**Hand-over note: arm for machine-loading cells**

I visited a builder of loading cells, who sells them from a catalogue to small machining shops. He wants a six-axis industrial robot arm that stands on its own pedestal and comes with a small air-driven gripper. He would take 1,000 a year.

**What it does.** It reaches 1611 mm to the wrist centre and carries 16 kg, tool included, centred on the flange's axis 150 mm beyond its face. Machine tables are 1 m high. With the gripper pointing straight down, it must pick from them out to 1.4 m from the arm's turning axis. Machines stand all round, so there may be no dead sector. He asks for 140 deg/s on the three main axes, 300 on the next two and 550 on the last, and for repeatability within ±0.1 mm.

**Gripper.** It holds flat parts up to 3.5 kg and 18 mm thick, and must not drop one if air or power fails.

**Safety.** With the power off, no axis may sink. If the control fails at full speed with full load, the three main axes must be caught mechanically.

**Where it stands.** The feet must fit in a circle of 800 mm on an uneven workshop floor, which may be drilled. Arm, pedestal and gripper together may weigh 450 kg. The air carries coolant mist and fine swarf; he specifies IP 65.

**What it connects to.** His cabinet holds the servo amplifiers and supplies three-phase 400 V motor power and 24 V. One power cable, one data cable, one tool cable and a 6 mm air tube at 6 bar arrive behind the arm. Tools fit ISO 9409-1-50-7-M6.

**Us.** We are a foundry and machine shop for medium-sized machinery. We have no die-casting machines, and we can neither cut gears nor wind motors.

**Design reasoning**

**Reach, tables and a floor that must hold it**

1. **Link lengths and pedestal.** The shoulder lies 260 mm ahead of the turning axis. The link arm is 680 long and the forearm 670, with a 35 mm offset: 260 + 680 + √(670² + 35²) = 1611 mm. To pick from a 1 m table pointing down, the wrist centre must be 1465 mm up (158 to the flange, 307 of gripper).
   - On the floor, the shoulder would be at 675, and the wrist would reach only 1356 mm out.
   - On a 455 mm pedestal the shoulder is at 1130, and the wrist reaches 1569 mm.

2. **Anchors.** Stretched out level, the moving links and load (about 109 kg) pull with 1140 N m about the pedestal's centre. The whole weight resists with about 404 kg × 9.81 × 0.209 m = 830 N m at the line of the feet. Standing free, it would tip. Four M16 floor anchors therefore pull the pedestal down on its four levelling feet.

**Holding 16 kg at arm's length**

3. **Shoulder torque.** By estimated masses, the level arm needs (32 × 0.34 + 46 × 0.68 + 15 × 1.3 + 16 × 1.66) × 9.81 = 865 N m. The drive is rated at 1250, so a counterbalance with its own pivots isn't needed.

4. **Main drives.** We buy cycloidal reducers of 125 to 1, whose main bearings also carry the links; their tilting load, at least 1140 N m on axis 1, has to be checked against the maker's rating. The elbow's unit is rated at 700 N m. It is enough there (about 245 N m) but would fail at the shoulder, so axes 1 and 2 each have a 230 mm unit and the elbow has a 180 mm one. At 156 deg/s the motors turn at 26 × 125 = 3250 rpm, below their 4500. The shoulder's brake holds 22 × 125 = 2750 N m.

5. **Wrist motors behind the elbow.** Three motors of 2.8 kg at the wrist would load the elbow with 8.4 × 9.81 × 0.67 = 55 N m. Stacked about 0.25 m behind it, they relieve it by 21 N m and leave the wrist slim. The price is three nested shafts through the forearm.

**Three shafts through one forearm**

6. **Shafts.** Belts drive the two outer tubes, and a coupling drives the 10 mm centre shaft. Over its free 800 mm that shaft would whirl near 1,900 rpm, yet axis 6 needs 5125. Three small ball bearings inside the middle tube cut its spans to about 260 mm. The elbow's input shaft crosses above: its radius of 14 and the outer tube's 19 fit the 35 mm offset with 2 mm to spare.

7. **Wrist reducers.** Strain wave units are slim and have little backlash. The load asks 16 × 9.81 × 0.308 = 48 N m of axis 5, which is rated at 63, and the same of axis 4, rated at 95; the swing's own weight adds a few N m. Mitre gears turn the corners; shims set their backlash.

**More than one turn, and a hard end**

8. **Axis 1.** A fixed stop and its dog take up part of the circle, so they would leave a dead sector. A dog under the reducer instead drags a trailing stop, which moves ±24° before a rubber block meets the base. The range becomes ±185°.

9. **Crash energy.** Rubber blocks of 90 Shore A stand one degree past the limits of axes 1 to 3. Crushed by 60 %, they take an estimated 730, 860 and 185 J. With the drives cut, runaways bring 670, 800 and 175 J. The margins are thin, and the blocks are renewed after such a crash.

**Links that are light and hollow**

10. **Castings.** Gear housing, column, link arm, forearm and wrist housings are aluminium A356, aged to T6 outside and then machined. The base doesn't move and is ductile iron. Sand moulds with cores suit 1,000 a year, and give the hollow shapes that motors and shafts need. They ask for 1.5° of draft and 3 mm of stock on machined faces.

11. **Link arm on one side.** A fork would hold the elbow from both sides but would stand in the way of its motor. The middle of the single link arm lies about 150 mm beside the axis of the forearm, whose 77 kg with wrist and load twist it with about 115 N m. Its beam is therefore a closed box with walls of 9 mm and more.

12. **Its bolts.** Eight M16 screws of class 12.9 hold it to the reducer: 8 × 119 kN × 0.15 × 58 mm = 8.3 kN m of friction, against a peak of 3.1. Hardened washers protect the aluminium.

**Wires, oil and zero**

13. **Harness.** Fifteen leads lie in a loop inside the drum, which travels half as far as the column. Two conduits there, 42 and 32 mm, keep 400 V apart from signals. Hoses of 32 mm pass the other joints. Each motor's power and resolver plugs differ in size, so they can't be swapped.

14. **Seals.** Lip seals and O-rings shut gears and motors; gaskets shut the boxes. The wrist has three small oil rooms. The elbow is packed with grease.

15. **Zero.** Position is measured at the motors only. Each axis therefore has a capped gauge whose pin finds a notch, so that a changed motor can be set again.

**Gripper**

16. A bought actuator presses with 125 N a jaw. On dry nitrile, 2 × 125 × 0.6 = 150 N, against 3.5 × 2 × 9.81 = 69 N when the part is lifted at 1 g. Wet with coolant, at a friction of about 0.2, only 50 N are left, and the part slips. The pads open from 1 to 21 mm. A non-return valve keeps the pressure if the supply fails, and the control valve stays as set without power, but trapped air leaks away in time. The actuator must become one with 69 / 0.2 = 345 N a jaw, twice what wet pads need, and with closing springs that hold the part alone; its weight and the fingers' bending have to be worked out.

**Making**
- Sand cast, then machined: base, trailing stop, links, housings and both electrical boxes.
- Laser-cut: pedestal plates, dog ring, lids, gripper plates. Drum and pedestal shells are also rolled, and the pedestal is welded.
- Turned: roll hub, tool flange, shafts, cheek cover. The shafts are hardened and ground where seals or needles run. The roll hub is soft 6061 under its seal and must be hard-anodised there.
- Sawn: posts, side plates, fingers.
- Moulded or die-cut: buffers, gaskets, pads.
- Bought: motors, reducers, mitre gears, belts, bearings, seals, gripper actuator, connectors.

**Assembly and service**
1. Weld and paint the pedestal; fit its feet and side plates.
2. Bolt gear housing, first reducer and dog ring under the column, from the top down, so that a straight driver reaches every screw.
3. Fit posts, trailing stop and loop guard to the base, then set the column on it and bolt the reducer's carrier to the base from below, which the pedestal would later block.
4. Bolt the base to the pedestal, then lower motor 1 into its well.
5. Add the second reducer, motor 2 and link arm; then the forearm with its reducer, and motor 3.
6. Build neck and shafts on a bench, push them into the forearm, and add the swing and belt case.
7. Fit the rear pulleys, belts and wrist motors. Two covered windows serve to guide and measure the belts.
8. Route harness and hoses, and fill with oil and grease while the drum is open, since axis 1's filler lies inside it. Then close drum and boxes, zero each axis, and mount the gripper.
9. On site, keep the arm folded until it is anchored: take off the side plates, level the feet, tighten the four floor anchors behind the plates, and put these back.

**Check against the brief**
- Reach 1611 mm: met. Tables: met, 1569 mm against 1400.
- 16 kg: met at rest on every axis, by estimated masses. Axis 5 is tightest. Duty cycles are to be tested.
- Speeds: met by the drives' ratings, with 156, 330 and 615 deg/s against 140, 300 and 550.
- Repeatability: to be tested. Nothing measures beyond the reducers.
- No dead sector: met by the stops, ±185°. The hoses that hang beside the drum swing close past the plugs behind the base; that clearance is to be tested.
- Power off: met by calculation, with a brake on every motor: 2750 N m against 865 on axis 2, 1625 against 245 on axis 3, and 200 against about 50 on axes 4 and 5. Runaway: missed if a motor keeps pushing, otherwise to be tested. The blocks take motion and fall only if the cabinet cuts the drives; a motor still pushing axis 1 with 3100 N m through 28° of crush would add 1500 J, more than they can take. Crushable metal blocks must replace the rubber ones on axes 1 to 3; axis 1's must take over 670 × (4500 / 3250)² + 1500 = 2780 J within those 28°, since a pushing motor can first speed up to its 4500 rpm. By the same sum, with the fall, axis 2's must take 2520 J within 24° and axis 3's 580 J within 11°. The lugs behind them and the floor anchors have to be worked out for the force. The model that follows still lacks these blocks, the new gripper actuator and the sealed drum and well, and can't be released without them. Axes 4 and 6 have no hard stop.
- Feet: met, 710 mm across against 800. Uneven floor: met by levelling feet.
- Mass: met. The budget is 359 kg; my estimate of the groups is about 392 against the 450 allowed, so the arm is running heavy. The pieces still lacking must fit into the 58 kg left.
- IP 65: missed for the whole arm. Gears, motors and boxes are sealed for it, to be tested; the drum and motor 1's well are open, so mist and swarf reach the sheathed cables there. Drum and well must be sealed all round, drains included; motor 1's heat is then to be tested.
- Supplies and tool flange: met. Behind the base sit a socket each for power, data and tool cable and a 6 mm air union; the flange has seven M6 threads on a 50 mm circle.
- Gripper: thickness met, 21 mm of opening against 18, but pointing down it can only take parts that stand on edge. The buyer must be asked how they lie; those that lie flat need a gripper that opens wider, as suction would drop them when air fails; grip missed with this actuator on wet parts and when air fails, and with the new one to be tested, also with air or power off. Its hose allows all of axis 5, but only about half a turn of axes 4 and 6 together.
- 1,000 a year: the processes suit it; not costed.

design.py (build123d, millimetres) builds the pieces and their assembly, and ends with product, the parts list, where each made piece names the folder of its shop programs. Part 1 of 5:

FILE: design.py
"""Six-axis industrial robot, 16 kg at 1611 mm, on its pedestal and with a gripper."""

import math
from bisect import bisect
from collections import defaultdict, namedtuple
from functools import cache
from itertools import accumulate

from build123d import *


# ---------------------------------------------------------------- axes and pose
PEDESTAL_H, PEDESTAL_TURN = 455, -8
SHOULDER_OUT, SHOULDER_UP, LINK_L, FOREARM_L, ELBOW_UP, FLANGE_OUT = 260, 675, 680, 670, 35, 158
POSE = {"a1": 36, "a2": -71, "a3": 74, "a4": 0, "a5": 87, "a6": -35}
LIMITS = {"a1": (-185, 185), "a2": (-155, 35), "a3": (-130, 154), "a4": (-350, 350), "a5": (-130, 130), "a6": (-350, 350)}
CENTRE, SHOULDER, LINK_TOP, ELBOW = (0, 0), (-SHOULDER_OUT, SHOULDER_UP), (0, LINK_L), (FOREARM_L, ELBOW_UP)

# ---------------------------------------------------------------- shop standards
# Cap screws are class 12.9. All screws go in with threadlocker, which also seals the threads that run through; bearing rings and dowels with retaining compound.
# Machined joints without a ring or gasket get flange sealant. A356 castings go out to a heat treater, and are solution treated and aged to T6 before they are machined.
DRAFT, STOCK, LEAD = math.tan(math.radians(1.5)), 3, 0.5  # castings' slope and machining stock; lead-in chamfer
SLIP, WIDE_SLIP, TIGHT = 0.04, 0.1, 0.03  # off a spigot that slides in, and one over 160; on one that is pressed in
K5, N7, BOND = 0.008, 0.012, 0.02  # on a ball bearing's shaft; off its housing; the play of a ring that slides in and is bonded
PITCH = {3: 0.5, 4: 0.7, 5: 0.8, 6: 1, 8: 1.25, 10: 1.5, 12: 1.75, 16: 2, 20: 2.5}
CLEAR = {3: 3.4, 4: 4.5, 5: 5.5, 6: 6.6, 8: 9, 10: 11, 12: 13.5, 16: 17.5, 20: 22}
HEAD = {3: 5.5, 4: 7, 5: 8.5, 6: 10, 8: 13, 10: 16, 12: 18, 16: 24}  # ISO 4762
KEY = {3: 2.5, 4: 3, 5: 4, 6: 5, 8: 6, 10: 8, 12: 10, 16: 14}
WASHER = {10: (10.5, 20, 2), 12: (13, 24, 2.5), 16: (17, 30, 3)}  # ISO 7089, 300 HV; at full preload they put 260 MPa at most on the castings
FLAT, TIP, JIG_TIP = 1, math.tan(math.radians(20)), 0.3  # depth of a shaft's driving flat; the point of a hole from the mill and from the jig, as shares of the diameter
WAYS = {"+X": (1, 0, 0), "-X": (-1, 0, 0), "+Y": (0, 1, 0), "-Y": (0, -1, 0), "+Z": (0, 0, 1), "-Z": (0, 0, -1)}

# Machined features. way: the side that they open to; at, points: the other two coordinates; top, floor: along the way's axis.
Seat = namedtuple("Seat", "way at d top floor cored fit", defaults=(0, False))
Flat = namedtuple("Flat", "way at size top floor turn", defaults=(0,))
Holes = namedtuple("Holes", "way points d top depth kind through sink pitch", defaults=("drill", True, None, None))
BackFace = namedtuple("BackFace", "way at d rim top floor")
Round = namedtuple("Round", "way at d top floor angles", defaults=((0, 360),))  # an outside diameter, or an arc of one
FLAT_R, ROUND_ROOM = 6, 20.2  # corners of a milled flat; the cutter's way beside a milled round


def point(way, at, level):
    return Vector({"X": (level, *at), "Y": (at[0], level, at[1]), "Z": (*at, level)}[way[-1]])


def spot(way, at=CENTRE, level=0, turn=0):
    """A place whose z points along way."""
    return Location(Plane(point(way, at, level), WAYS["+Y" if way[1] == "X" else "+X"], WAYS[way])) * Rot(0, 0, turn)


def polar(r, angle, at=CENTRE):
    return at[0] + r * math.cos(math.radians(angle)), at[1] + r * math.sin(math.radians(angle))


def circle(pcd, count, at=CENTRE, start=None):
    """A bolt circle; it straddles the first axis unless start is given."""
    return [polar(pcd / 2, (180 / count if start is None else start) + 360 * k / count, at) for k in range(count)]


def corners(a, b, at=CENTRE):
    return [(at[0] + i * a, at[1] + k * b) for i, k in ((1, -1), (1, 1), (-1, 1), (-1, -1))]


def oblong(a, b, r, at=CENTRE):
    return [(*p, r) for p in corners(a / 2 - r, b / 2 - r, at)]


def tapped(way, points, d, top, depth, through=False, pitch=None):
    return Holes(way, points, d, top, depth, "tap", through, None, pitch or PITCH[d])


def reamed(way, points, d, top, depth, through=False):
    return Holes(way, points, d, top, depth, "ream", through)


def jig_reamed(way, points, d, top, depth):
    """Blind, and reamed down to the drill's point."""
    return Holes(way, points, d, top, depth, "jig ream", False)


def bolt_holes(way, points, screw, top, depth, sunk=0):
    return Holes(way, points, CLEAR[screw], top, depth, sink=(HEAD[screw] + 1, sunk) if sunk else None)


def zero_notch(way, at, top):
    """The cone into which a gauge's pin sinks at the axis' zero."""
    return Holes(way, [at], 5, top, 0.3, "notch", False)


def drill_of(holes):
    """The drill's diameter, and how deep its full diameter goes."""
    if holes.kind == "tap":
        return round(holes.d - holes.pitch + 0.001, 1), holes.depth + (0.5 if holes.through else 2 * holes.pitch)
    if holes.kind in ("ream", "jig ream"):
        return round(holes.d - 0.2, 1), holes.depth + (holes.kind == "ream")
    return holes.d, holes.depth + 0.5 * holes.through


# ---------------------------------------------------------------- shapes
def revolved(profile, axis="Z", at=CENTRE, rounds=()):
    """A body of revolution from (diameter, level) corners; rounds: (corner's number, radius)."""
    spots = [point(axis, (at[0] + d / 2, at[1]), level) for d, level in profile]
    face = Face(Wire.make_polygon(spots))
    for k, r in rounds:
        face = face.fillet_2d(r, [face.vertices().sort_by_distance(spots[k])[0]])
    return Solid.revolve(face, 360, Axis(point(axis, at, 0), WAYS["+" + axis[-1]]))


def rod(d, start, end, axis="Z", at=CENTRE, bore=0):
    return revolved([(bore, start), (d, start), (d, end), (bore, end)], axis, at)


def stepped(outside, inside=(), lead=LEAD):
    """A turned profile from level, diameter, level, ... of its outside and its bore, with a chamfer on each outer corner."""
    def run(steps):
        return [(steps[k], steps[k + side]) for k in range(1, len(steps), 2) for side in (-1, 1)]

    loop, profile = [Vector(d / 2, z) for d, z in run(outside) + run(inside or (outside[0], 0, outside[-1]))[::-1]], []
    for before, here, after in zip(loop[-1:] + loop, loop, loop[1:] + loop[:1]):
        come, go = here - before, after - here
        broken = lead and here.X and come.cross(go).Z > 0 and min(come.length, go.length) > 1.9 * lead
        profile += [here - come.normalized() * lead, here + go.normalized() * lead] if broken else [here]
    return [(round(2 * p.X, 4), round(p.Y, 4)) for p in profile]


def block(x, y, z):
    return Solid.make_box(x[1] - x[0], y[1] - y[0], z[1] - z[0], Plane((x[0], y[0], z[0])))


def hull(circles, axis="Z", level=0, less=0):
    """The outline round circles (a, b, radius), listed anticlockwise."""
    rings = [(a, b, r - less) for a, b, r in circles]
    pairs = list(zip(rings, rings[1:] + rings[:1]))
    leave = [math.degrees(math.atan2(q[1] - p[1], q[0] - p[0]) - math.acos((p[2] - q[2]) / math.dist(p[:2], q[:2]))) for p, q in pairs]

    def on(ring, angle):
        return point(axis, polar(ring[2], angle, ring[:2]), level)

    edges = []
    for k, (ring, following) in enumerate(pairs):
        middle = leave[k - 1] + (leave[k] - leave[k - 1]) % 360 / 2
        edges.append(Edge.make_three_point_arc(on(ring, leave[k - 1]), on(ring, middle), on(ring, leave[k])))
        edges.append(Edge.make_line(on(ring, leave[k]), on(following, leave[k])))
    return Wire(edges)


def plate(circles, start, end, axis="Z"):
    return Solid.extrude(Face(hull(circles, axis, start)), point(axis, CENTRE, end - start))


def pad(circles, base, top, axis="Z", edge=0):
    """A cast pad that narrows from base to top, with a rounded edge."""
    solid = Solid.make_loft([hull(circles, axis, base), hull(circles, axis, top, DRAFT * abs(top - base))], ruled=True)
    rim = [e for e in solid.edges() if abs(e.center().dot(point(axis, CENTRE, 1)) - top) < 1e-4]
    return solid.fillet(edge, rim) if edge else solid


def boss(d, base, top, axis="Y", at=CENTRE, edge=2):
    return revolved([(0, base), (d + 2 * DRAFT * abs(top - base), base), (d, top), (0, top)], axis, at, [(2, edge)])


def sector(inner, outer, angles, base, top, axis="Z", at=CENTRE, true=None):
    """A piece of a ring with rounded corners; it has these sizes at top, or at the level true, and widens toward base."""
    def outline(level, more):
        def arc(r):
            wider = math.degrees(more / r)
            return [point(axis, polar(r, a, at), level) for a in (min(angles) - wider, sum(angles) / 2, max(angles) + wider)]

        near, far = arc(inner - more), arc(outer + more)
        face = Face(Wire([Edge.make_three_point_arc(*far), Edge.make_line(far[2], near[2]), Edge.make_three_point_arc(*near[::-1]), Edge.make_line(near[0], far[0])]))
        return face.fillet_2d(3 + more, face.vertices()).outer_wire()

    less = 0 if true is None else DRAFT * abs(top - true)
    return Solid.make_loft([outline(base, DRAFT * abs(top - base) - less), outline(top, -less)], ruled=True)


def barrel(d, near, far, at, edge):
    """A joint's cast drum about y, widest on the parting y = 0."""
    return revolved([(0, near), (d + 2 * DRAFT * near, near), (d, 0), (d - 2 * DRAFT * far, far), (0, far)], "Y", at, [(1, edge), (3, 2)])


def blended(body, other, radius):
    """Two cast bodies as one, with a fillet where they meet."""
    both = body.fuse(other).solids()[0]
    return both.fillet(radius, [e for e in both.edges() if all(s.shell().distance_to(e @ 0.5) < 0.02 for s in (body, other))])


def hexagon(across, start, end):
    return Solid.extrude(Face(Wire.make_polygon([(*p, start) for p in circle(across / math.cos(math.pi / 6), 6, start=0)])), (0, 0, end - start))


def flatted(d, start, end):
    """A shaft end or bore with its driving flat toward +x."""
    return rod(d, start, end).cut(block((d / 2 - FLAT, d), (-d, d), (start - 1, end + 1)))


def removed(cut):
    """What a machined feature takes away."""
    if isinstance(cut, Holes):
        drill, deep = drill_of(cut)
        wide = cut.depth + 0.5 * cut.through
        profile = [(cut.sink[0], 2), (cut.sink[0], -cut.sink[1]), (cut.d, -cut.sink[1])] if cut.sink else [(cut.d, 2)]
        profile += [(cut.d, -wide), (drill, -wide), (drill, -deep), (0, -deep - (JIG_TIP if cut.kind in ("notch", "jig ream", "jig drill") else TIP) * drill)]
        hole = revolved([(0, 2), *dict.fromkeys(profile)])
        return [spot(cut.way, p, cut.top) * hole for p in cut.points]
    deep = abs(cut.top - cut.floor)
    if isinstance(cut, Flat):
        return [spot(cut.way, cut.at, cut.floor, cut.turn) * plate(oblong(*cut.size, FLAT_R), 0, deep + 1)]
    if isinstance(cut, BackFace):
        return [rod(cut.rim + 10, cut.top, cut.floor, cut.way, cut.at, cut.d)]
    if isinstance(cut, Round):
        way = Face(Wire.make_polygon([(cut.d / 2 + r, 0, z) for r, z in ((0, 0), (ROUND_ROOM, 0), (ROUND_ROOM, deep + 1), (0, deep + 1))]))
        return [spot(cut.way, cut.at, cut.floor, min(cut.angles)) * Solid.revolve(way, max(cut.angles) - min(cut.angles), Axis.Z)]
    mouth = [(cut.d + 2 * LEAD, deep + 1), (cut.d + 2 * LEAD, deep), (cut.d, deep - LEAD)] if cut.fit else [(cut.d, deep + 1)]
    return [spot(cut.way, cut.at, cut.floor) * revolved([(0, deep + 1), *mouth, (cut.d, 0), (0, 0)])]


def machine(cuts):
    for cut in cuts:
        add(removed(cut), mode=Mode.SUBTRACT, clean=False)


def section(x, y0, y1, z0, z1, n, mid, slope, wedge):
    """A cast outline across x, from y0 to y1 on the parting mid and from z0 to z1 high; n: 2 an ellipse, 6 nearly square.
    wedge (from y, to y, share above, share below) makes it slimmer toward y0."""
    y, half, edges, count = (y0 + y1) / 2, (y1 - y0) / 2, [], 24 if wedge else 12
    for side, high in enumerate((z1 - mid, z0 - mid)):
        lean, fine = min(slope * abs(high), 0.6 * half), []
        for k in range(401):
            t = k * math.pi / 400
            rise = math.sin(t) ** (2 / n) if 0 < k < 400 else 0
            across = y + (half - lean * rise) * math.copysign(abs(math.cos(t)) ** (2 / n), math.cos(t))
            if wedge:
                s = min(max((across - wedge[0]) / (wedge[1] - wedge[0]), 0), 1)
                rise *= wedge[2 + side] + (1 - wedge[2 + side]) * s * s * (3 - 2 * s)
            fine.append(Vector(x, across, mid + high * rise))
        run = [0, *accumulate((b - a).length for a, b in zip(fine, fine[1:]))]
        spots = [(bisect(run, run[-1] * k / count) - 1, run[-1] * k / count) for k in range(1, count)]
        points = [fine[0], *(fine[i] + (fine[i + 1] - fine[i]) * ((s - run[i]) / (run[i + 1] - run[i])) for i, s in spots), fine[-1]]
        ways = [Vector(0, -lean, way * high).normalized() * (run[-1] / count) for way in (1, -1)]
        edges.append(Edge.make_spline(points, ways, parameters=list(range(count + 1)), scale=False))
    return Wire(edges)


def hub_end(row, radius):
    """Rows that close a link round its joint; row lies on the joint's axis, and the end lies radius further along."""
    x, y0, y1, z0, z1, n, mid = row
    shares = [(f, 1 - (1 - f) ** 4 * 1.3) for f in (1, 0.99, 0.97, 0.93, 0.87, 0.8, 0.7, 0.6, 0.5, 0.4, 0.3, 0.2, 0.12)]
    return [(x + radius * math.sqrt(1 - f * f), y0 * f, y1 * f, mid + (z0 - mid) * g, mid + (z1 - mid) * g, n, mid) for f, g in shares]


def even(rows, count):
    """Rows at even steps, on curves that pass through the given ones and never overshoot them."""
    steps = [math.hypot(b[0] - a[0], max(abs(v - u) for u, v in zip(a[1:5], b[1:5]))) for a, b in zip(rows, rows[1:])]
    rates = [[(v - u) / h for u, v in zip(a, b)] for a, b, h in zip(rows, rows[1:], steps)]
    slopes = [rates[0], *([2 * p * q / (p + q) if p * q > 0 else 0 for p, q in zip(a, b)] for a, b in zip(rates, rates[1:])), rates[-1]]
    out = []
    for i in range(count):
        s, k = i * sum(steps) / (count - 1), 0
        while k < len(steps) - 1 and s > steps[k]:
            s, k = s - steps[k], k + 1
        t, h = s / steps[k], steps[k]
        out.append([(1 + 2 * t) * (1 - t) ** 2 * a + t * (1 - t) ** 2 * h * p + t * t * (3 - 2 * t) * b + t * t * (t - 1) * h * q
                    for a, b, p, q in zip(rows[k], rows[k + 1], slopes[k], slopes[k + 1])])
    return out


def skin(rows, axis, count=24, wedge=None):
    """A smooth casting along axis X or Z, parted across y, through rows (along, from, to, y from, y to, n, parting)."""
    plane = Plane.XZ if axis == "X" else Plane((0, 0, 0), WAYS["+Z"], WAYS["+Y"])
    rows = even(rows, count)
    near = [(rows[max(k - 1, 0)], rows[min(k + 1, count - 1)]) for k in range(count)]
    steep = [min(math.hypot(1, max(abs(b[1] - a[1]), abs(b[2] - a[2])) / (b[0] - a[0])), 4) for a, b in near]
    return Solid.make_loft([plane * section(*row, DRAFT * s, wedge) for row, s in zip(rows, steep)])


# ---------------------------------------------------------------- servo motors (bought
Motor = namedtuple("Motor", "name size length spigot pcd screw shaft reach plug_way kg rating")
MAIN_MOTOR = Motor("Main motor", 150, 230, 130, 165, 10, 24, 50, "-X", 14.5, "3 kW 12 N m, 4500 rpm at most, oil seal, brake 24 V 22 N m")
ELBOW_MOTOR = Motor("Elbow motor", 126, 225, 110, 130, 8, 24, 30, "+X", 9.5, "1.7 kW 6 N m, 4500 rpm at most, brake 24 V 13 N m")
WRIST_MOTOR = Motor("Wrist motor", 76, 175, 60, 75, 5, 14, 30, "-Z", 2.8, "0.6 kW 1.6 N m, 6000 rpm at most, brake 24 V 2.5 N m")
SHAFT_KEY_W, SHAFT_KEY_TOP = 8, 15  # DIN 6885 A 8 x 7 on a shaft of 24
PLUG_L, CORD, MOTOR_SEAL = 62, 3, (24, 40, 7)
Plug = namedtuple("Plug", "name d thread")  # power and resolver plugs differ in size, so that neither fits the other's socket
MOTOR_PLUGS = POWER_PLUG, RESOLVER_PLUG = Plug("Motor plug", 26, 20), Plug("Resolver plug", 21, 16)


def motor_holes(m, at=CENTRE, turn=0):
    return circle(m.pcd, 4, at, 45 + turn)


def motor_sockets(m):
    """Mouths of the power and the resolver socket."""
    y = m.size / 2 + 14
    if m.plug_way == "-Z":
        return [spot("-Z", (x, y), m.length - back) for x, back in ((-18, 68), (18, 28))]
    return [spot(m.plug_way, (y, m.length - back), -48 if m.plug_way == "-X" else 20) for back in (50, 16)]


def shaft_key(start):
    return plate([(0, start + 4, SHAFT_KEY_W / 2 - 0.01), (0, start + 14, SHAFT_KEY_W / 2 - 0.01)], 8, SHAFT_KEY_TOP, "X")


@cache
def make_motor_case(m):
    length, room, hole = m.length, 0.76 * m.size, max(m.screw, 6)
    notch = HEAD[hole] / 2 + 1.5
    with BuildPart() as case:
        with BuildSketch() as outline:
            RectangleRounded(m.size - 3, m.size - 3, 4)
            with Locations(*circle(m.pcd + 40 * math.sqrt(2), 4)):
                RectangleRounded(40 + 2 * notch, 40 + 2 * notch, notch, mode=Mode.SUBTRACT)
            Rectangle(m.pcd + 2, m.pcd + 2, rotation=45, mode=Mode.INTERSECT)
        extrude(amount=length)
        chamfer(case.edges().group_by(Axis.Z)[-1], 1)
        for share in (0.14, 0.62, 0.82):  # seams between the shields and the stator housing
            with BuildSketch(Plane.XY.offset(share * length)):
                Rectangle(m.size, m.size)
                add(outline.sketch.scale(0.98), mode=Mode.SUBTRACT)
            extrude(amount=1.5, mode=Mode.SUBTRACT)
        add(plate(oblong(m.size, m.size, m.screw + 4), 0, m.screw + 4))
        add(revolved(stepped((-3.5, m.spigot - SLIP, 1))))
        add(boss(0.28 * m.size, length - 1, length + 0.1 * m.size, "Z", edge=3))
        for mouth, plug in zip(motor_sockets(m), MOTOR_PLUGS):
            x, y, z = (mouth * Pos(0, 0, -14)).position
            add(plate(oblong(28, 28, 6, (x, z)), m.size / 2 - 4, y + plug.d / 2, "Y"))
            add(mouth * rod(plug.thread, -1, 10))
        throat = MOTOR_SEAL[1] if m is MAIN_MOTOR else m.shaft + 2
        bore = (-4, throat, 4, 2 * m.shaft, 18, room, 0.8 * length, 2 * m.shaft, 0.8 * length + 14, 0.6 * m.size, length - 4)
        add(revolved(stepped(bore, lead=0)), mode=Mode.SUBTRACT)
        machine([bolt_holes("+Z", motor_holes(m), hole, m.screw + 4, m.screw + 4)])
        if m is not WRIST_MOTOR:
            add(rod(m.spigot + 11, 0, 0.8 * CORD, bore=m.spigot + 3), mode=Mode.SUBTRACT)  # O-ring groove
    return case.part


@cache
def make_motor_rotor(m):
    rear = 0.8 * m.length
    with BuildPart() as rotor:
        add(revolved(stepped((-m.reach, m.shaft, 18.05, m.shaft + 5, 30, 0.42 * m.size, 0.54 * m.length, m.shaft + 5, rear - 0.05, m.shaft, m.length - 6))))
        if m is WRIST_MOTOR:
            add(block((m.shaft / 2 - FLAT, m.shaft), (-9, 9), (-m.reach, -4)), mode=Mode.SUBTRACT)
        else:
            add(shaft_key(5 - m.reach))
    return rotor.part


@cache
def make_motor_stator(m):
    room, end = 0.76 * m.size, 0.58 * m.length
    return revolved(stepped((21, room - 8, 30, room, end - 9, room - 8, end), (21, 0.42 * m.size + 1.5, end), 1.5))


@cache
def make_motor_brake(m):
    room, start = 0.76 * m.size, 0.61 * m.length
    return revolved(stepped((start, room - 6, start + 4, room - 16, start + 8, room, 0.8 * m.length - 1), (start, m.shaft + 5.4, 0.8 * m.length - 1)))


@cache
def make_motor_resolver(m):
    return rod(0.6 * m.size, 0.8 * m.length + 15, m.length - 6, bore=m.shaft + 0.6)


@cache
def make_ring(bore, outside, width):
    """A sealed bearing or a drawn needle cup, in one piece."""
    return revolved(stepped((0, outside, width), (0, bore + SLIP, width), 0.3))


@cache
def make_motor_plug(p):
    return revolved(stepped((0, p.d, 16, p.d - 3, 46, p.d - 1, 55, p.d - 8, PLUG_L), (0, p.thread, 10.5, 0, PLUG_L), 0.8))


# ---------------------------------------------------------------- cycloidal reducers (bought)
Cyclo = namedtuple("Cyclo", "name od length pcd screw grip bore hub out_pcd out_screw post pin throw race reach kg rating")
MAIN_GEAR = Cyclo("Main reducer", 230, 80, 210, 10, 42, 186, 156, 116, 16, 26, 2.6, 0.45, 16, 51, 19, "1500 N m")
ELBOW_GEAR = Cyclo("Elbow reducer", 180, 60, 163, 8, 33, 144, 120, 90, 12, 19, 2, 0.35, 11, 81, 9, "700 N m")
LOBES, CASE_SCREWS, CARRIER_POSTS, CARRIER_PILOT, DOWEL = 125, 12, 8, 3, 8
OIL_PORT = (-22, 0)  # in each carrier; a cross drilling leads to it from behind the seal


def disc_levels(g):
    """Width of a disc, and where the two lie."""
    width = (g.length - 22 - 2 * g.race) / 2
    return width, g.race + 7, g.race + 8 + width


def pin_radius(g):
    return g.bore / 2 - 5


def carrier_dowel(g, at=CENTRE, turn=0):
    return [polar(g.out_pcd / 2 + 6, turn, at)]


def carrier_threads(g):
    return tapped("+Z", circle(g.out_pcd, CARRIER_POSTS), g.out_screw, g.length, 1.5 * g.out_screw)


def carrier_port(g):
    return tapped("+Z", [OIL_PORT], 10, g.length, 10, pitch=1)


@cache
def make_reducer_case(g):
    width, low, high = disc_levels(g)
    end = g.length - 5
    with BuildPart() as case:
        add(revolved(stepped((0, g.od - WIDE_SLIP, end), (0, g.bore, low - 1, 2 * pin_radius(g), high + width + 1, g.bore, end))))
        with BuildSketch(Plane.XY.offset(low)):
            with PolarLocations(pin_radius(g), LOBES + 1):
                Circle(g.pin / 2)
        extrude(amount=2 * width + 1)
        add(rod(g.bore + 10, 0, 0.8 * CORD, bore=g.bore + 2), mode=Mode.SUBTRACT)  # O-ring groove
        machine([Holes("+Z", circle(g.pcd, CASE_SCREWS), g.screw + 0.5, end, end, sink=(HEAD[g.screw] + 1, end - g.grip))])
    return case.part


@cache
def make_reducer_carrier(g):
    width, low, high = disc_levels(g)
    posts = circle(g.out_pcd, CARRIER_POSTS)
    with BuildPart() as carrier:
        add(revolved(stepped((3, g.hub + 8, 5.95, g.hub - SLIP, low - 0.1), (3, 40, low - 0.1))))
        add(revolved(stepped((high + width + 0.1, g.hub - SLIP, g.length), (high + width + 0.1, 40, g.length - 8, 0, g.length))))
        add([rod(g.post, low - 1, high + width + 1, at=p) for p in posts])
        machine([carrier_threads(g), reamed("+Z", carrier_dowel(g), DOWEL + SLIP, g.length, 10)])
        machine([carrier_port(g), Holes("-X", [(0, g.length - 13)], 4, -g.hub / 2, g.hub / 2 + OIL_PORT[0])])
    return carrier.part


@cache
def make_reducer_shaft(g):
    width, low, high = disc_levels(g)
    with BuildPart() as shaft:
        add(revolved(stepped((-g.reach, MAIN_MOTOR.shaft, MAIN_JAW.hub - g.reach, 28, 3, 40 - SLIP, g.length - 8.05))))
        add([rod(g.out_pcd / 2 + 4 - SLIP, z, z + width, at=(side * g.throw, 0)) for z, side in ((low, 1), (high, -1))])
        add(rod(g.out_pcd / 2 + 12, high - 0.95, high - 0.05))  # spacer between the discs
        add(shaft_key(1 - g.reach))
    return shaft.part


@cache
def make_reducer_disc(g):
    def flank(lobes):
        t, pins = 2 * math.pi * lobes / LOBES, LOBES + 1
        slow, fast = Vector(math.cos(t), math.sin(t)) * pin_radius(g), Vector(math.cos(pins * t), math.sin(pins * t)) * g.throw
        return slow - fast - (slow - fast * pins).normalized() * (g.pin / 2 + 0.05)

    arcs = [Edge.make_three_point_arc(*(flank(k + s) for s in shares)) for k in range(LOBES) for shares in ((-0.16, 0, 0.16), (0.16, 0.5, 0.84))]
    with BuildPart() as disc:
        with BuildSketch():
            add(Face(Wire(arcs)))
            Circle(g.out_pcd / 4 + 2, mode=Mode.SUBTRACT)
            with Locations(*circle(g.out_pcd, CARRIER_POSTS)):
                Circle(g.post / 2 + g.throw + 0.03, mode=Mode.SUBTRACT)
        extrude(amount=disc_levels(g)[0])
    return disc.part


@cache
def make_reducer_bearing(g):
    middle = (g.hub + g.bore) / 2
    with BuildPart() as bearing:
        add([rod(middle - 5, 0, g.race, bore=g.hub), rod(g.bore, 0, g.race, bore=middle + 5)])
        with Locations((0, 0, g.race / 2)):
            Torus(middle / 2, 0.33 * g.race)
    return bearing.part


@cache
def make_lip_seal(bore, outside, width):
    """Drawn free: lip and jacket press."""
    t = min(2, (outside - bore) / 6, width / 3)
    return revolved([(bore + t, width), (outside + 0.4 * t, width), (outside + 0.4 * t, 0), (outside - 2 * t, 0), (outside - 2 * t, width - t), (bore + 3 * t, width - t),
                     (bore + 2 * t, t / 2), (bore - 0.6 * t, 0.75 * t)])


@cache
def make_o_ring(bore, cord):
    return Solid.make_torus((bore + cord) / 2, cord / 2)


# ---------------------------------------------------------------- strain wave units, gears, belts, bearings (bought)
Wave = namedtuple("Wave", "name frame od length pcd screw count grip hub out_pcd out_screw out_count shaft stub ratio kg rating")
# The wrist is too slim for housed units: these keep the diameters of the component sets, with the output bearing's races ground into them
ROLL_GEAR = Wave("Roll reducer", 32, 110, 50, 100, 5, 12, 30, 82, 64, 6, 8, 35, 0, 80, 2.4, "118 N m")
PITCH_GEAR = Wave("Pitch reducer", 25, 85, 46, 75, 4, 12, 29, 60, 42, 5, 8, 20, 13, 80, 1.3, "63 N m")
FLANGE_GEAR = Wave("Flange reducer", 20, 70, 39, 62, 3, 12, 24, 50, 41, 4, 8, 10, 10, 50, 0.75, "25 N m")


def wave_threads(w):
    return tapped("+Z", circle(w.out_pcd, w.out_count), w.out_screw, w.length, 1.5 * w.out_screw + 1.5)


def wave_dowel(w):
    return [(11 if w.stub else w.out_pcd / 2, 0)]


def wave_holes(w):
    return circle(w.pcd, w.count)


@cache
def make_wave_rollers(w, play=0):
    z, r = w.length - 9, 1.9 + play
    return revolved([(w.hub - 2 * r, z), (w.hub, z - r), (w.hub + 2 * r, z), (w.hub, z + r)])


@cache
def make_wave_case(w):
    end = w.length - 2.5
    with BuildPart() as case:
        add(revolved(stepped((0, w.od - SLIP, end), (0, w.shaft + 12, 7, w.hub + 0.1, 17, w.hub + 3, w.length - 15, w.hub + 0.1, end))))
        add(make_wave_rollers(w), mode=Mode.SUBTRACT)
        machine([Holes("+Z", wave_holes(w), CLEAR[w.screw], end, end, sink=(HEAD[w.screw] + 0.5, end - w.grip))])
        if w is PITCH_GEAR:
            machine([zero_notch("+Y", (0, GEAR5_Y - PITCH_GAUGE[0]), w.od / 2)])
    return case.part


@cache
def make_wave_flexspline(w):
    with BuildPart() as cup:
        add(revolved(stepped((8, w.hub - SLIP, w.length), (8, w.hub - 1.6, w.length - 15, 0 if w.stub else 40, w.length))))
        add(make_wave_rollers(w, 0.03), mode=Mode.SUBTRACT)
        machine([wave_threads(w), reamed("+Z", wave_dowel(w), 6, w.length, 9)])
    return cup.part


@cache
def make_wave_generator(w):
    with BuildPart() as generator:
        add(revolved(stepped((-1, w.shaft + 15, -0.05, w.shaft + 12 - SLIP, 7.05, w.hub - 1.7, 16), lead=0)))
        if w.stub:
            add(flatted(w.shaft, -w.stub, -1))
        else:
            add(flatted(w.shaft + SLIP, -1, 16), mode=Mode.SUBTRACT)
    return generator.part


Mitre = namedtuple("Mitre", "module teeth face back hub bore")
LARGE_MITRE, SMALL_MITRE, CROSS_MITRE = Mitre(1.5, 28, 7.5, 30, 27, 20), Mitre(1.25, 20, 5.5, 17, 16, 10), Mitre(1.25, 20, 5.5, 21, 14, 10)
DRIVING_MITRE = LARGE_MITRE._replace(back=35)  # on the pitch tube; it houses the ball bearing that takes the centre shaft's thrust
SHIM, SMALL_SHIM, LARGE_SHIM = 1, (10, 16), (20, 28)  # DIN 988; one behind each gear, picked in steps of 0.1 to set the backlash
NOSE_BEARING = (SMALL_MITRE.back + SHIM, SMALL_MITRE.back + SHIM + 6)


@cache
def make_mitre_gear(g):
    """Its pitch cone's tip is the origin. The teeth stand a quarter pitch off the flat, so that two gears mesh."""
    r, lean = g.module * g.teeth / 2, math.sqrt(0.5)
    toe, pressure = 1 - g.face * lean / r, math.radians(20)

    def heel(height, side=0):
        radius = r / lean + max(height, -0.8) * g.module
        angle = math.acos(min(r / lean * math.cos(pressure) / radius, 1))
        half = radius * ((math.pi / 4 - 0.03) * g.module * lean / r + math.tan(pressure) - pressure - math.tan(angle) + angle)
        return Vector(r + height * g.module * lean, side * half, r - height * g.module * lean)

    heights = (-1.6, -0.8, -0.4, 0, 0.5, 1)
    flanks = [heel(h, -1) for h in heights] + [heel(h, 1) for h in heights[::-1]]
    tooth = Solid.make_loft([Wire.make_polygon([p * s for p in flanks]) for s in (toe + 0.01, 0.99)], ruled=True)
    root, rim = heel(-1.25), heel(-2.5)
    with BuildPart() as gear:
        add(revolved([(0, toe * root.Z), (2 * toe * root.X, toe * root.Z), (2 * root.X, root.Z), (2 * rim.X, rim.Z), (g.hub, rim.Z), (g.hub, g.back), (0, g.back)]))
        add([Rot(0, 0, (k + 0.25) * 360 / g.teeth) * tooth for k in range(g.teeth)])
        add(flatted(g.bore + SLIP, 0, g.back), mode=Mode.SUBTRACT)
        if g is DRIVING_MITRE:
            machine([Seat("-Z", CENTRE, 22 + BOND, toe * root.Z, NOSE_BEARING[1], 0, True)])
    return gear.part


Belt = namedtuple("Belt", "pitch teeth centres land back dip")  # HTD, 9 wide, on equal pulleys; dip: how far a roller presses one strand in
ARM_BELT, CHEEK_BELT, BELT_W, PULLEY_W, ROLLER_R = Belt(5, 32, 95, 0.57, 1.2, 0), Belt(3, 28, 84, 0.38, 0.8, 11), 9, 13, 16
PULLEY_HUB = 12
Jaw = namedtuple("Jaw", "d length hub hole")  # plug-in jaw couplings; the main ones take 0.14 of offset, and their claws still drive if the spider fails
WRIST_JAW, MAIN_JAW = Jaw(30, 35, 11, 10.5), Jaw(55, 58, 20, 27)  # sizes 14 and 24
Clamp = namedtuple("Clamp", "bore d start end screw length")  # a slit hub, and the screw across its slit
JAW_CLAMP, PULLEY_CLAMP = Clamp(MAIN_MOTOR.shaft, MAIN_JAW.d, 0, 14, 6, 20), Clamp(WRIST_MOTOR.shaft, 34, PULLEY_W + PULLEY_HUB, PULLEY_W + 2, 4, 12)


def clamp_at(c):
    return -(c.bore + c.d) / 4, (c.start + c.end) / 2


def clamp_cuts(c):
    """The slit, the cut behind it that frees the two jaws, and the hole for the screw."""
    at = clamp_at(c)
    return [block((-c.d, 0), (-0.5, 0.5), sorted((c.start, c.end))), block((-c.d, 0), (-c.d, c.d), (c.end - 0.5, c.end + 0.5)),
            revolved(stepped((-c.d, c.screw, 0, CLEAR[c.screw], c.screw, HEAD[c.screw] + 0.5, c.d), lead=0), "Y", at)]


def pulley_radius(b):
    return b.pitch * b.teeth / (2 * math.pi) - b.land


def roller_centre(b):
    return b.centres / 2, pulley_radius(b) + b.land + b.back + ROLLER_R - b.dip


@cache
def make_pulley(b, bore, clamp=None):
    """With two flanges and a set screw in a tooth gap; or, for a motor, with a clamp hub and a tapered end that finds the belt."""
    r = pulley_radius(b)
    with BuildPart() as pulley:
        with BuildSketch():
            Circle(r)
            with PolarLocations(r - 0.1 * b.pitch, b.teeth):
                Circle(0.33 * b.pitch, mode=Mode.SUBTRACT)
        extrude(amount=PULLEY_W)
        if clamp:
            add(revolved([(2 * r - 4, 0), (2 * r + 1, 0), (2 * r + 1, 2.5)]), mode=Mode.SUBTRACT)
            add(rod(clamp.d, PULLEY_W, clamp.start))
            add([flatted(bore, 0, clamp.start), *clamp_cuts(clamp)], mode=Mode.SUBTRACT)
        else:
            add([rod(2 * r + 5, z, z + 1.2) for z in (0, PULLEY_W - 1.2)])
            add([flatted(bore + SLIP, 0, PULLEY_W), rod(4, 0, r + 1, "X", (0, PULLEY_W / 2))], mode=Mode.SUBTRACT)
    return pulley.part


def belt_line(b, r):
    """Both strands and both wraps, at radius r on the pulleys."""
    x, y = roller_centre(b)
    span = y + b.dip
    angle = math.degrees(math.atan2(y, x) + math.acos(span / math.hypot(x, y)))
    leave, meet = polar(r, angle), polar(r - span, angle, (x, y))
    land, part = ((b.centres - p[0], p[1]) for p in (leave, meet))
    if b.dip:
        strand = Wire([Edge.make_line(leave, meet), Edge.make_three_point_arc(meet, (x, r - b.dip), part), Edge.make_line(part, land)])
    else:
        strand = Wire([Edge.make_line(leave, land)])
    wraps = [Edge.make_three_point_arc((0, -r), (-r, 0), leave), Edge.make_three_point_arc(land, (b.centres + r, 0), (b.centres, -r))]
    return [strand, Wire([Edge.make_line((0, -r), (b.centres, -r))])], wraps


@cache
def make_belt(b):
    r = pulley_radius(b)
    root = r - 0.08 * b.pitch
    teeth = [p if p[0] < 0 else (p[0] + b.centres, p[1]) for p in circle(2 * root, b.teeth, start=0) if abs(p[0]) > 1e-6]
    for strand in belt_line(b, root)[0]:
        first = -math.asin((strand @ 0).X / root) * (r + b.land) % b.pitch
        count = round((strand.length - 2 * first) / b.pitch)
        teeth += [strand @ ((first + k * (strand.length - 2 * first) / count) / strand.length) for k in range(count + 1)]
    with BuildPart() as belt:
        with BuildSketch(Plane.XY.offset((PULLEY_W - BELT_W) / 2)):
            for radius, mode in ((r + b.land + b.back, Mode.ADD), (r, Mode.SUBTRACT)):
                strands, wraps = belt_line(b, radius)
                make_face([*wraps, *(edge for strand in strands for edge in strand.edges())], mode)
            with Locations(*teeth):
                Circle(0.28 * b.pitch)
        extrude(amount=BELT_W)
    return belt.part


def claws(j, angles, span, end):
    return [Rot(0, 0, a - span / 2) * Solid.make_cylinder(j.d / 2, end - j.hub, Plane.XY.offset(j.hub), span) for a in angles]


@cache
def make_coupling_hub(j, bore):
    with BuildPart() as hub:
        add([rod(j.d, 0, j.hub), *claws(j, (45, 225), 50, j.length - j.hub - 1.5)])
        add(rod(j.d / 2 + 4, j.hub, j.length), mode=Mode.SUBTRACT)
        if j is MAIN_JAW:
            keyway = block((0, SHAFT_KEY_TOP + 0.3), (-SHAFT_KEY_W / 2, SHAFT_KEY_W / 2), (0, j.hub))
            add([rod(bore, 0, j.hub), keyway, *clamp_cuts(JAW_CLAMP)], mode=Mode.SUBTRACT)
        else:
            add([flatted(bore + SLIP, 0, j.hub), rod(4, 0, j.d, "X", (0, j.hub / 2))], mode=Mode.SUBTRACT)
    return hub.part


def make_coupling_spider(j):
    end = j.length - j.hub
    with BuildPart() as spider:
        add([rod(j.d / 2 + 3.5, j.hub, end), *claws(j, (0, 90, 180, 270), 40, end)])
        add(rod(j.hole, j.hub, end), mode=Mode.SUBTRACT)
    return spider.part


BEARINGS = {"6700": (10, 15, 4), "6900": (10, 22, 6), "6002": (15, 32, 9), "6004": (20, 42, 12), "61807": (35, 47, 7), "K12008": (120, 136, 8)}


@cache
def make_bearing_ring(number, inner):
    """The inner ring with the balls as a torus, or the outer ring with their track."""
    bore, outside, width = BEARINGS[number]
    middle, ball = (bore + outside) / 2, (outside - bore) / 8
    with BuildPart() as ring:
        add(revolved(stepped((0, middle - ball if inner else outside, width), (0, bore if inner else middle + ball, width), 0.3)))
        with Locations((0, 0, width / 2)):
            Torus(middle / 2, ball - 0.02 * inner, mode=Mode.ADD if inner else Mode.SUBTRACT)
    return ring.part


# ---------------------------------------------------------------- fasteners and fittings (bought); rubber is drawn free, and presses
HOSE_D, HOLDER_UP, CLAMP_UP, HARNESS_HOLE, DRAIN_HOSE = 32, 38, 58, 56, 8
BUTTON = {5: 9.5, 6: 10.5, 8: 14}  # ISO 7380
NUT = {5: (8, 4.7), 20: (30, 18)}  # ISO 4032
# In the drum the harness runs in two corrugated polyurethane conduits, which keep 400 V and signals apart
Conduit = namedtuple("Conduit", "d in_clamp in_entry")  # how far it lies off the middle of a clamp, and its leads off the middle of a cable entry
CONDUITS = POWER, SIGNALS = Conduit(42, -19, -13.5), Conduit(HOSE_D, 19, 13.5)
Strand = namedtuple("Strand", "d conduit at finish", defaults=("black rubber",))  # a round sheathed lead, and its place in its conduit
MOTOR_LEADS = dict(zip(POSE, [*[Strand(11, POWER, p) for p in circle(13, 2)], *[Strand(8, POWER, p) for p in corners(11.5, 5)]]))
AIR_AT, *RESOLVERS_AT = circle(18.5, 7, start=90)
RESOLVER_LEADS = {axis: Strand(6, SIGNALS, p) for axis, p in zip(POSE, RESOLVERS_AT)}
TOOL_LEAD, AIR, EARTH = Strand(7, SIGNALS, CENTRE), Strand(6, SIGNALS, AIR_AT, "blue plastic"), Strand(4, POWER, (-8, 13), "green and yellow plastic")
HARNESS = [*MOTOR_LEADS.values(), *RESOLVER_LEADS.values(), TOOL_LEAD, AIR, EARTH]
PORT_D, PORT_HOLES, DATA_D = 30, circle(17, 6), 4  # the way into the resolver box: the six resolver leads round the data lead


def in_clamp(line):
    return (0, line.in_clamp) if line in CONDUITS else (line.at[0], line.at[1] + line.conduit.in_clamp)


def in_entry(line):
    return line.at[0], line.at[1] + line.conduit.in_entry


@cache
def make_screw(d, length):
    with BuildPart() as screw:
        add(revolved([(0, -length), (0.8 * d, -length), (d, 0.1 * d - length), (d, 0), (HEAD[d], 0), (HEAD[d], 0.9 * d), (HEAD[d] - 0.2 * d, d), (0, d)]))
        add(hexagon(KEY[d], 0.45 * d, d), mode=Mode.SUBTRACT)
    return screw.part


@cache
def make_button_screw(d, length):
    with BuildPart() as screw:
        add(revolved([(0, -length), (d, -length), (d, 0), (BUTTON[d], 0), (BUTTON[d], 0.55 * d), (0, 0.55 * d)], rounds=[(4, 0.45 * d)]))
        add(hexagon(KEY[d] - 1, 0.15 * d, d), mode=Mode.SUBTRACT)
    return screw.part


@cache
def make_set_screw(d, length):
    with BuildPart() as screw:
        add(revolved(stepped((-length, d, 0), lead=PITCH[d])))
        add(hexagon(d / 2, -d / 2, 0), mode=Mode.SUBTRACT)
    return screw.part


@cache
def make_shoulder_screw(shoulder):
    """DIN 923 M6."""
    with BuildPart() as screw:
        add(revolved(stepped((-9, 6, 0, 8, shoulder, 13, shoulder + 3.1), lead=0.3)))
        add(block((-7, 7), (-0.8, 0.8), (shoulder + 1.5, shoulder + 4)), mode=Mode.SUBTRACT)
    return screw.part


def make_washer(bore, outside, thickness):
    return rod(outside, 0, thickness, bore=bore)


def make_shim(bore, outside):
    return make_washer(bore + 0.1, outside, SHIM)


def make_nut(d):
    with BuildPart() as nut:
        add(hexagon(NUT[d][0], 0, NUT[d][1]))
        add(rod(d, 0, NUT[d][1]), mode=Mode.SUBTRACT)
    return nut.part


def make_earth_lug():
    with BuildPart() as lug:
        add([plate([(0, 0, 5), (0, 14, 3)], 0, 1), rod(5, 9, 18, "Y", (0, 3))])
        add(rod(5.3, 0, 1), mode=Mode.SUBTRACT)
    return lug.part


@cache
def make_anchor_bolt():
    with BuildPart() as bolt:
        add([hexagon(30, 0, 12.5), rod(20, -45, 0)])
    return bolt.part


@cache
def make_dowel(d, length):
    return revolved(stepped((0, d, length)))


@cache
def make_screw_plug():
    with BuildPart() as plug:
        add(revolved(stepped((-8, 10, 0, 14, 3))))
        add(hexagon(5, -2, 3), mode=Mode.SUBTRACT)
    return plug.part


def make_breather():
    with BuildPart() as breather:
        add([rod(10, -8, 0), hexagon(13, 0, 5), revolved(stepped((4, 8, 7, 13, 11)))])
    return breather.part


def make_grease_nipple():
    """DIN 71412 A M10x1; its taper thread seals by itself."""
    with BuildPart() as nipple:
        add([rod(10, -5.5, 0), hexagon(11, 0, 3), revolved([(0, 3), (8, 3), (4.8, 5.5), (4.8, 6.5), (6.5, 7.5), (6.5, 8.5), (4.5, 10), (0, 10)])])
        add(rod(2, -5.5, 10), mode=Mode.SUBTRACT)
    return nipple.part


def make_drain_nipple():
    with BuildPart() as nipple:
        add([rod(10, -8, 0), hexagon(13, 0, 18)])
        add(revolved(stepped((-8, 6, 4, DRAIN_HOSE, 18), lead=0)), mode=Mode.SUBTRACT)
    return nipple.part


def make_drain_cock():
    with BuildPart() as cock:
        add([rod(14, -16, 0), hexagon(17, 0, 6), rod(12, 6, 9), hexagon(14, 9, 20)])
        add(rod(DRAIN_HOSE, -16, 0), mode=Mode.SUBTRACT)
    return cock.part


def make_circlip():
    """DIN 472 22 x 1, as it sits in its groove."""
    with BuildPart() as clip:
        with BuildSketch():
            Circle(11.5)
            with Locations((0, -0.5)):
                Circle(9.5, mode=Mode.SUBTRACT)
            with Locations(polar(9.3, -61), polar(9.3, -119)):
                Circle(2)
                Circle(1, mode=Mode.SUBTRACT)
            Rectangle(5, 12, align=(Align.CENTER, Align.MAX), mode=Mode.SUBTRACT)
        extrude(amount=1)
    return clip.part


def make_air_union():
    with BuildPart() as union:
        add([hexagon(17, 0, 5), rod(14, -20, 0), rod(12, 5, 15)])
        add(revolved(stepped((-20, 6, -4, 4.5, -1, 6, 15), lead=0)), mode=Mode.SUBTRACT)
    return union.part


def make_box_grommet():
    with BuildPart() as grommet:
        add(revolved(stepped((-16, PORT_D + 0.8, 0, PORT_D + 6, 2))))
        add([rod(DATA_D, -16, 2), *[rod(line.d, -16, 2, at=p) for line, p in zip(RESOLVER_LEADS.values(), PORT_HOLES)]], mode=Mode.SUBTRACT)
    return grommet.part


@cache
def make_cable_entry():
    with BuildPart() as entry:
        add(revolved(stepped((-8, HARNESS_HOLE + 2.6, 0, HARNESS_HOLE + 8, 2))))
        add([Rot(0, 180, 0) * rod(line.d, -2, 8, at=in_entry(line)) for line in HARNESS], mode=Mode.SUBTRACT)
    return entry.part


@cache
def make_cable_clamp():
    with BuildPart() as clamp:
        eyes = [(0, CLAMP_UP + c.in_clamp, c.d / 2 + 3.5) for c in CONDUITS]
        add([rod(8, -10, 0), rod(16, 0, CLAMP_UP + POWER.in_clamp), plate(eyes, -16, 16, "X")])
        add([rod(c.d, -17, 17, "X", eye[:2]) for c, eye in zip(CONDUITS, eyes)], mode=Mode.SUBTRACT)
    return clamp.part


def make_blanking_plug():
    return revolved(stepped((-18, 13.4, 0, 22, 12), lead=2))


@cache
def make_hose_holder():
    with BuildPart() as holder:
        add([rod(8, -10, 0), rod(24, 0, HOLDER_UP - 12), revolved(stepped((-16, HOSE_D + 18, 16), lead=2), "X", (0, HOLDER_UP))])
        add(rod(HOSE_D, -17, 17, "X", (0, HOLDER_UP)), mode=Mode.SUBTRACT)
    return holder.part


# ---------------------------------------------------------------- zeroing gauges and stops
GAUGE_L, GAUGE_W, GAUGE_T, GAUGE_PITCH, GAUGE_D, GAUGE_SHANK, GAUGE_HEAD = 60, 16, 6, 46, 10, 18, 13
PROBE_ROOM = 28  # kept free in front of the gauges of A2 and A3, for the probe that screws in
GAUGE_SCREWS = [(-GAUGE_PITCH / 2, 0), (GAUGE_PITCH / 2, 0)]
GAUGE_PLATE = oblong(GAUGE_L, GAUGE_W + 2, 6)
GAUGE_PLATE_CUTS = [bolt_holes("+Z", GAUGE_SCREWS, 4, GAUGE_T, GAUGE_T), reamed("+Z", [CENTRE], GAUGE_D, GAUGE_T, GAUGE_T, True)]
GAUGE_BLOCK_CUTS = [bolt_holes("+Z", GAUGE_SCREWS, 4, GAUGE_W, GAUGE_W, 2), reamed("+Y", [(0, GAUGE_W / 2)], GAUGE_D, GAUGE_W / 2, GAUGE_W, True)]
GAUGE_CARTRIDGE = stepped((-GAUGE_SHANK, GAUGE_D - SLIP, 0, 15, GAUGE_HEAD))
GAUGE_CARTRIDGE_CUTS = [tapped("+Z", [CENTRE], 10, GAUGE_HEAD, 9.5, pitch=1), Holes("+Z", [CENTRE], 4, GAUGE_HEAD, GAUGE_HEAD + GAUGE_SHANK, sink=(6.5, 27))]
GAUGE_PIN, LONG_GAUGE_PIN = (stepped((-GAUGE_SHANK - reach, 3.9, 1, 6.3, GAUGE_HEAD - 8), lead=0.4) for reach in (4, 28))
NOTCH_PIN_D, NOTCH_PIN_L, NOTCH_PIN_HEAD = 8, 12, 2  # carries the zero notch of A2 or A3
NOTCH_PIN, NOTCH_PIN_CUTS = stepped((-NOTCH_PIN_L, NOTCH_PIN_D + TIGHT, 0, 14, NOTCH_PIN_HEAD)), [zero_notch("+Z", CENTRE, NOTCH_PIN_HEAD)]
# One degree past each limit of A1 to A3, a cast lug meets a hard rubber block that is backed by another cast lug; its screw only keeps the block in place.
# Crushed by 60 %, at 23 MPa, the rubber takes 4.6 J a cm3: the blocks take 730, 860 and 185 J, at 44, 48 and 24 kN; after such a crash they are renewed.
# Stretched out with 16 kg at 156 deg/s, rotors included, A1 brings 670 J, A2 460 and at most 340 from its fall, and A3 130 and 45.
Stop = namedtuple("Stop", "inner outer span lug floor top")  # radii; degrees of the block and of the lug behind it; the levels between which they stand
BASE_STOP, SHOULDER_STOP, ELBOW_STOP = Stop(102, 132, 46, 22, 117, 185), Stop(119, 165, 40, 18, 53, 100), Stop(104, 160, 18, 18, 68, 87)
OVERRUN, CRUSH, SHELF, BUFFER_WEB, BUFFER_HOLE = 1, 0.6, 0.38, 12, 7.6  # SHELF: the share of a block's length that stands on its floor


def buffer_screw(s, back, side, at=CENTRE):
    """back: the angle of the block's back; side: 1 if the block runs anticlockwise from there."""
    return polar((s.inner + s.outer) / 2, back + side * 0.25 * s.span, at)


def buffer_hole(web, height):
    return revolved(stepped((0, BUFFER_HOLE, web, 14, height), lead=0))


def buffer_holes(s):
    """A block has one at each end, and so fits either way; a third cores out the thick block of A2."""
    sides = (1, 0, -1) if s is SHOULDER_STOP else (1, -1)
    return [Pos(*buffer_screw(s, -side * s.span / 2, side)) * buffer_hole(BUFFER_WEB, s.top - s.floor) for side in sides]


def stop_block(s):
    with BuildPart() as buffer:
        add(sector(s.inner, s.outer, (-s.span / 2, s.span / 2), s.top - s.floor, 0, true=s.top - s.floor))
        add(buffer_holes(s), mode=Mode.SUBTRACT)
    return buffer.part


def make_base_buffer():
    return stop_block(BASE_STOP)


def make_buffer():
    return stop_block(SHOULDER_STOP)


def make_elbow_buffer():
    return stop_block(ELBOW_STOP)


def gauge_seat(way, at, top, floor, turn=0, port=0):
    """The flat and threads under a gauge holder, and the port for its cartridge."""
    flip = -1 if way in ("+Y", "-X", "-Z") else 1
    cuts = [Flat(way, at, (GAUGE_L + 6, GAUGE_W + 6), top, floor, turn), tapped(way, circle(GAUGE_PITCH, 2, at, flip * turn), 4, floor, 7.5)]
    return cuts + [Holes(way, [at], GAUGE_D + 0.5, floor, port)] * bool(port)


def make_gauge_plate():
    with BuildPart() as holder:
        add(plate(GAUGE_PLATE, 0, GAUGE_T))
        machine(GAUGE_PLATE_CUTS)
    return holder.part


def make_gauge_block():
    with BuildPart() as holder:
        Box(GAUGE_L, GAUGE_W, GAUGE_W, align=(Align.CENTER, Align.CENTER, Align.MIN))
        machine(GAUGE_BLOCK_CUTS)
    return holder.part


def make_gauge_cartridge():
    with BuildPart() as cartridge:
        add(revolved(GAUGE_CARTRIDGE))
        machine(GAUGE_CARTRIDGE_CUTS)
    return cartridge.part


def make_gauge_pin():
    with BuildPart() as pin:
        add(revolved(GAUGE_PIN))
    return pin.part


def make_long_gauge_pin():
    with BuildPart() as pin:
        add(revolved(LONG_GAUGE_PIN))
    return pin.part


def make_notch_pin():
    with BuildPart() as pin:
        add(revolved(NOTCH_PIN))
        machine(NOTCH_PIN_CUTS)
    return pin.part


# ---------------------------------------------------------------- pedestal
PEDESTAL_D, PEDESTAL_FLATS, PEDESTAL_T, RING_Z, RING_BORE, TOP_BORE = 644, 624, 25, 105, 490, 240  # the two bores
SHELL_D, SHELL_T, SHELL_SPAN, SHELL_H = 544, 6, 359.8, PEDESTAL_H - RING_Z - 2 * PEDESTAL_T
SIDE_W, SIDE_T, SIDE_H, SIDE_PITCH = 160, 20, PEDESTAL_H - RING_Z, 110
WEAR_W, WEAR_H, WEAR_T = 156, 200, 4
FEET = circle(590, 4)
SIDE_SCREWS = corners(SIDE_PITCH / 2, (SIDE_H - PEDESTAL_T) / 2, (0, SIDE_H / 2))
WEAR_SCREWS = corners(SIDE_PITCH / 2, 49, (0, 105))
ANCHOR_PCD, BASE_ON_PEDESTAL = 500, POSE["a1"] - PEDESTAL_TURN
PIN_ANGLES, PEDESTAL_EARTH = (-52, 52), polar(280, 4 + BASE_ON_PEDESTAL)
RIM_THREADS = [tapped(way, [(a, PEDESTAL_T / 2) for a in (-SIDE_PITCH / 2, SIDE_PITCH / 2)], 10, float(way[0] + "1") * PEDESTAL_FLATS / 2, 20) for way in ("+X", "-X", "+Y", "-Y")]

PEDESTAL_TOP_CUTS = [*RIM_THREADS, tapped("+Z", circle(ANCHOR_PCD, 3, start=60 + BASE_ON_PEDESTAL), 20, PEDESTAL_T, PEDESTAL_T, True),
                     reamed("+Z", [polar(ANCHOR_PCD / 2, a + BASE_ON_PEDESTAL) for a in PIN_ANGLES], 12, PEDESTAL_T, PEDESTAL_T, True),
                     tapped("+Z", [PEDESTAL_EARTH], 5, PEDESTAL_T, 10)]
FLOOR_ANCHORS = circle(584, 4, start=0)  # behind the side plates
PEDESTAL_RING_CUTS = [*RIM_THREADS, tapped("+Z", FEET, 20, PEDESTAL_T, PEDESTAL_T, True), bolt_holes("+Z", FLOOR_ANCHORS, 16, PEDESTAL_T, PEDESTAL_T)]
SIDE_PLATE_CUTS = [bolt_holes("+Z", SIDE_SCREWS, 10, SIDE_T, SIDE_T, 11), tapped("+Z", WEAR_SCREWS, 8, SIDE_T, SIDE_T, True)]


def pedestal_outline(bore):
    with BuildSketch() as outline:
        Circle(PEDESTAL_D / 2)
        Rectangle(PEDESTAL_FLATS, PEDESTAL_FLATS, mode=Mode.INTERSECT)
        Circle(bore / 2, mode=Mode.SUBTRACT)
    return outline.sketch


def make_pedestal_top():
    with BuildPart() as top:
        extrude(pedestal_outline(TOP_BORE), PEDESTAL_T)
        machine(PEDESTAL_TOP_CUTS)
    return top.part


def make_pedestal_ring():
    with BuildPart() as ring:
        extrude(pedestal_outline(RING_BORE), PEDESTAL_T)
        machine(PEDESTAL_RING_CUTS)
    return ring.part


def make_pedestal_shell():
    with BuildPart() as shell:
        with BuildSketch(Plane.XZ):
            with Locations((SHELL_D / 2, 0)):
                Rectangle(SHELL_T, SHELL_H, align=(Align.MAX, Align.MIN))
        revolve(axis=Axis.Z, revolution_arc=SHELL_SPAN)
    return shell.part


def make_side_plate():
    with BuildPart() as side:
        Box(SIDE_W, SIDE_H, SIDE_T, align=(Align.CENTER, Align.MIN, Align.MIN))
        machine(SIDE_PLATE_CUTS)
    return side.part


def make_wear_plate():
    with BuildPart() as wear:
        with BuildSketch() as outline:
            Rectangle(WEAR_W, WEAR_H, align=(Align.CENTER, Align.MIN))
            chamfer(outline.vertices().group_by(Axis.Y)[-1], 15)
            with Locations(*WEAR_SCREWS):
                Circle(CLEAR[8] / 2, mode=Mode.SUBTRACT)
            with Locations(*[p for p in SIDE_SCREWS if p[1] < WEAR_H]):
                Circle(8, mode=Mode.SUBTRACT)
        extrude(amount=WEAR_T)
    return wear.part


def make_levelling_foot():
    return revolved([(0, 0), (120, 0), (120, 24), (52, 46), (28, 46), (28, 30), (0, 30)], rounds=[(2, 10)])


def make_levelling_stud():
    with BuildPart() as stud:
        add([rod(28, 30, 48), hexagon(24, 48, 62), revolved(stepped((60, 20, 225), lead=1.5))])
    return stud.part


# ---------------------------------------------------------------- base and drum; z from the mounting face, the front toward -x
FOOT_H, FOOT_R, LOBE_R, LOBE_OUT, ANCHOR_SEAT = 40, 232, 85, 202, 20
BASE_TOP, BASE_TUBE, BASE_FLOOR, BASE_FLANGE = 207, 176, 17, 26
DRUM_R, DRUM_T, DRUM_H, DRUM_FROM, DRUM_LAP, DRUM_POST_AT = 214, 1.5, 348, 24, 3, 34
POST, POST_H, POST_HOLES = 20, 285, (100, 270)
POST_R = math.sqrt(DRUM_R ** 2 - POST ** 2 / 4) - POST / 2
POST_ANGLES = (180, DRUM_POST_AT, -DRUM_POST_AT)  # the last carries the outer shell alone
POSTS = [polar(POST_R + DRUM_T * (a < 0), a) for a in POST_ANGLES]
# The connector box carries A1's zero notch: it is dowelled to two steel posts, and these to the base
BOX_X, BOX_POST_Y, BOX_POST_W, BOX_DOWEL_UP, FOOT_DOWELS = 203, 66, 35, 245, [(0, -12), (0, 12)]
BOX_POSTS = [(BOX_X - POST / 2, y) for y in (-BOX_POST_Y, BOX_POST_Y)]
ANCHORS, BASE_PINS = circle(ANCHOR_PCD, 3), [polar(ANCHOR_PCD / 2, a) for a in PIN_ANGLES]
LOOP_R, LOOP_FROM, LOOP_TO = 165, 65, 62  # the harness loop's radius, and the angles of its clamps on base and column
# A1 turns more than once round: a dog under the reducer's case drags the trailing stop along, until one of its buffers meets a lug of the base
DOG_T, DOG_SPAN, DOG_Z = 15, 14, BASE_TOP - 10
COLLAR_Z, COLLAR_TOP, COLLAR_BORE, COLLAR_D, TOOTH_R, TOOTH_TOP = BASE_STOP.floor - 6, 184, 172, 196, 118, 209
JOURNAL_D = COLLAR_BORE - 0.5  # the collar's bore and both its faces, the journal and the ribs under it are machined, left bare and greased
KEEPER_AT, KEEPER_R = (0, COLLAR_TOP + 4), JOURNAL_D / 2  # two pins in the base's tube keep the collar down
TRAIL = LIMITS["a1"][1] - 180 + OVERRUN + (DOG_SPAN + BASE_STOP.lug) / 2
BUFFERS1 = [(180 + side * BASE_STOP.lug / 2, side) for side in (1, -1)]
BASE_LUGS = [[back + side * (BASE_STOP.span + TRAIL + a) for a in (0, BASE_STOP.lug)] for back, side in BUFFERS1]
GEAR1_SCREWS = circle(MAIN_GEAR.pcd, CASE_SCREWS, start=POSE["a1"] + 180 / CASE_SCREWS)
DOG_RING_CUTS = [bolt_holes("+Z", GEAR1_SCREWS, 10, DOG_T, DOG_T)]
COLLAR_INSIDE = [(2 * TOOTH_R - 4, COLLAR_TOP + STOCK + 1), (2 * TOOTH_R - 4, COLLAR_TOP), (COLLAR_BORE + 2 * LEAD, COLLAR_TOP), (COLLAR_BORE, COLLAR_TOP - LEAD),
                 (COLLAR_BORE, COLLAR_Z + LEAD), (COLLAR_BORE + 2 * LEAD, COLLAR_Z)]  # turned: top face and bore
TRAILING_STOP_CUTS = [tapped("+Z", [buffer_screw(BASE_STOP, *b) for b in BUFFERS1], 6, BASE_STOP.floor, BASE_STOP.floor - COLLAR_Z, True)]
# Two half shells, lapped and screwed to the base's lugs, shut the stop in and are the inner wall of the harness loop
LUG_TOP, LOOP_GUARD_R, LOOP_GUARD_T, LOOP_GUARD_Z, LOOP_GUARD_H, LOOP_GUARD_LAP = BASE_STOP.top - 2, 136, 2, 50, 266, 4
LOOP_GUARD_LEDGE, LOOP_GUARD_SCREWS, LOOP_GUARD_SPAN = 105, [(0, 120), (0, 172)], 180 + 2 * LOOP_GUARD_LAP
LOOP_GUARD_HOLES = [(LOOP_GUARD_LAP + a, z - LOOP_GUARD_Z, CLEAR[5]) for a in (0, 180) for x, z in LOOP_GUARD_SCREWS]
LOOP_GUARD_NOTCH = (21, LOOP_GUARD_LEDGE - LOOP_GUARD_Z)  # degrees and height; at both lower corners, where it stands on a lug's ledge
DRAIN_Y, DRAIN_WAY_Z, DRAIN_Z, DRAIN_X = -26, 60, 28, 228  # A1's oil runs through a hose to a cock under the connector box
# Each earth wire has a boss of its own on the base: where the wire leads, and the boss's angle
BASE_EARTHS, EARTH_R, EARTH_SEAT = {"outer shell": -27, "pedestal": -3, "box": 12, "inner shell": 27, "column": 42}, 158, BASE_FLOOR + 4
EARTH_BOSSES, SHELL_EARTH = [polar(EARTH_R, a) for a in BASE_EARTHS.values()], (42, 70)  # the shells' studs: degrees from the rear, and height
BASE_RELIEF, BASE_DRAINS = 300, Holes("-Z", circle(260, 6, start=0), 8.5, 1, BASE_FLOOR - 1)
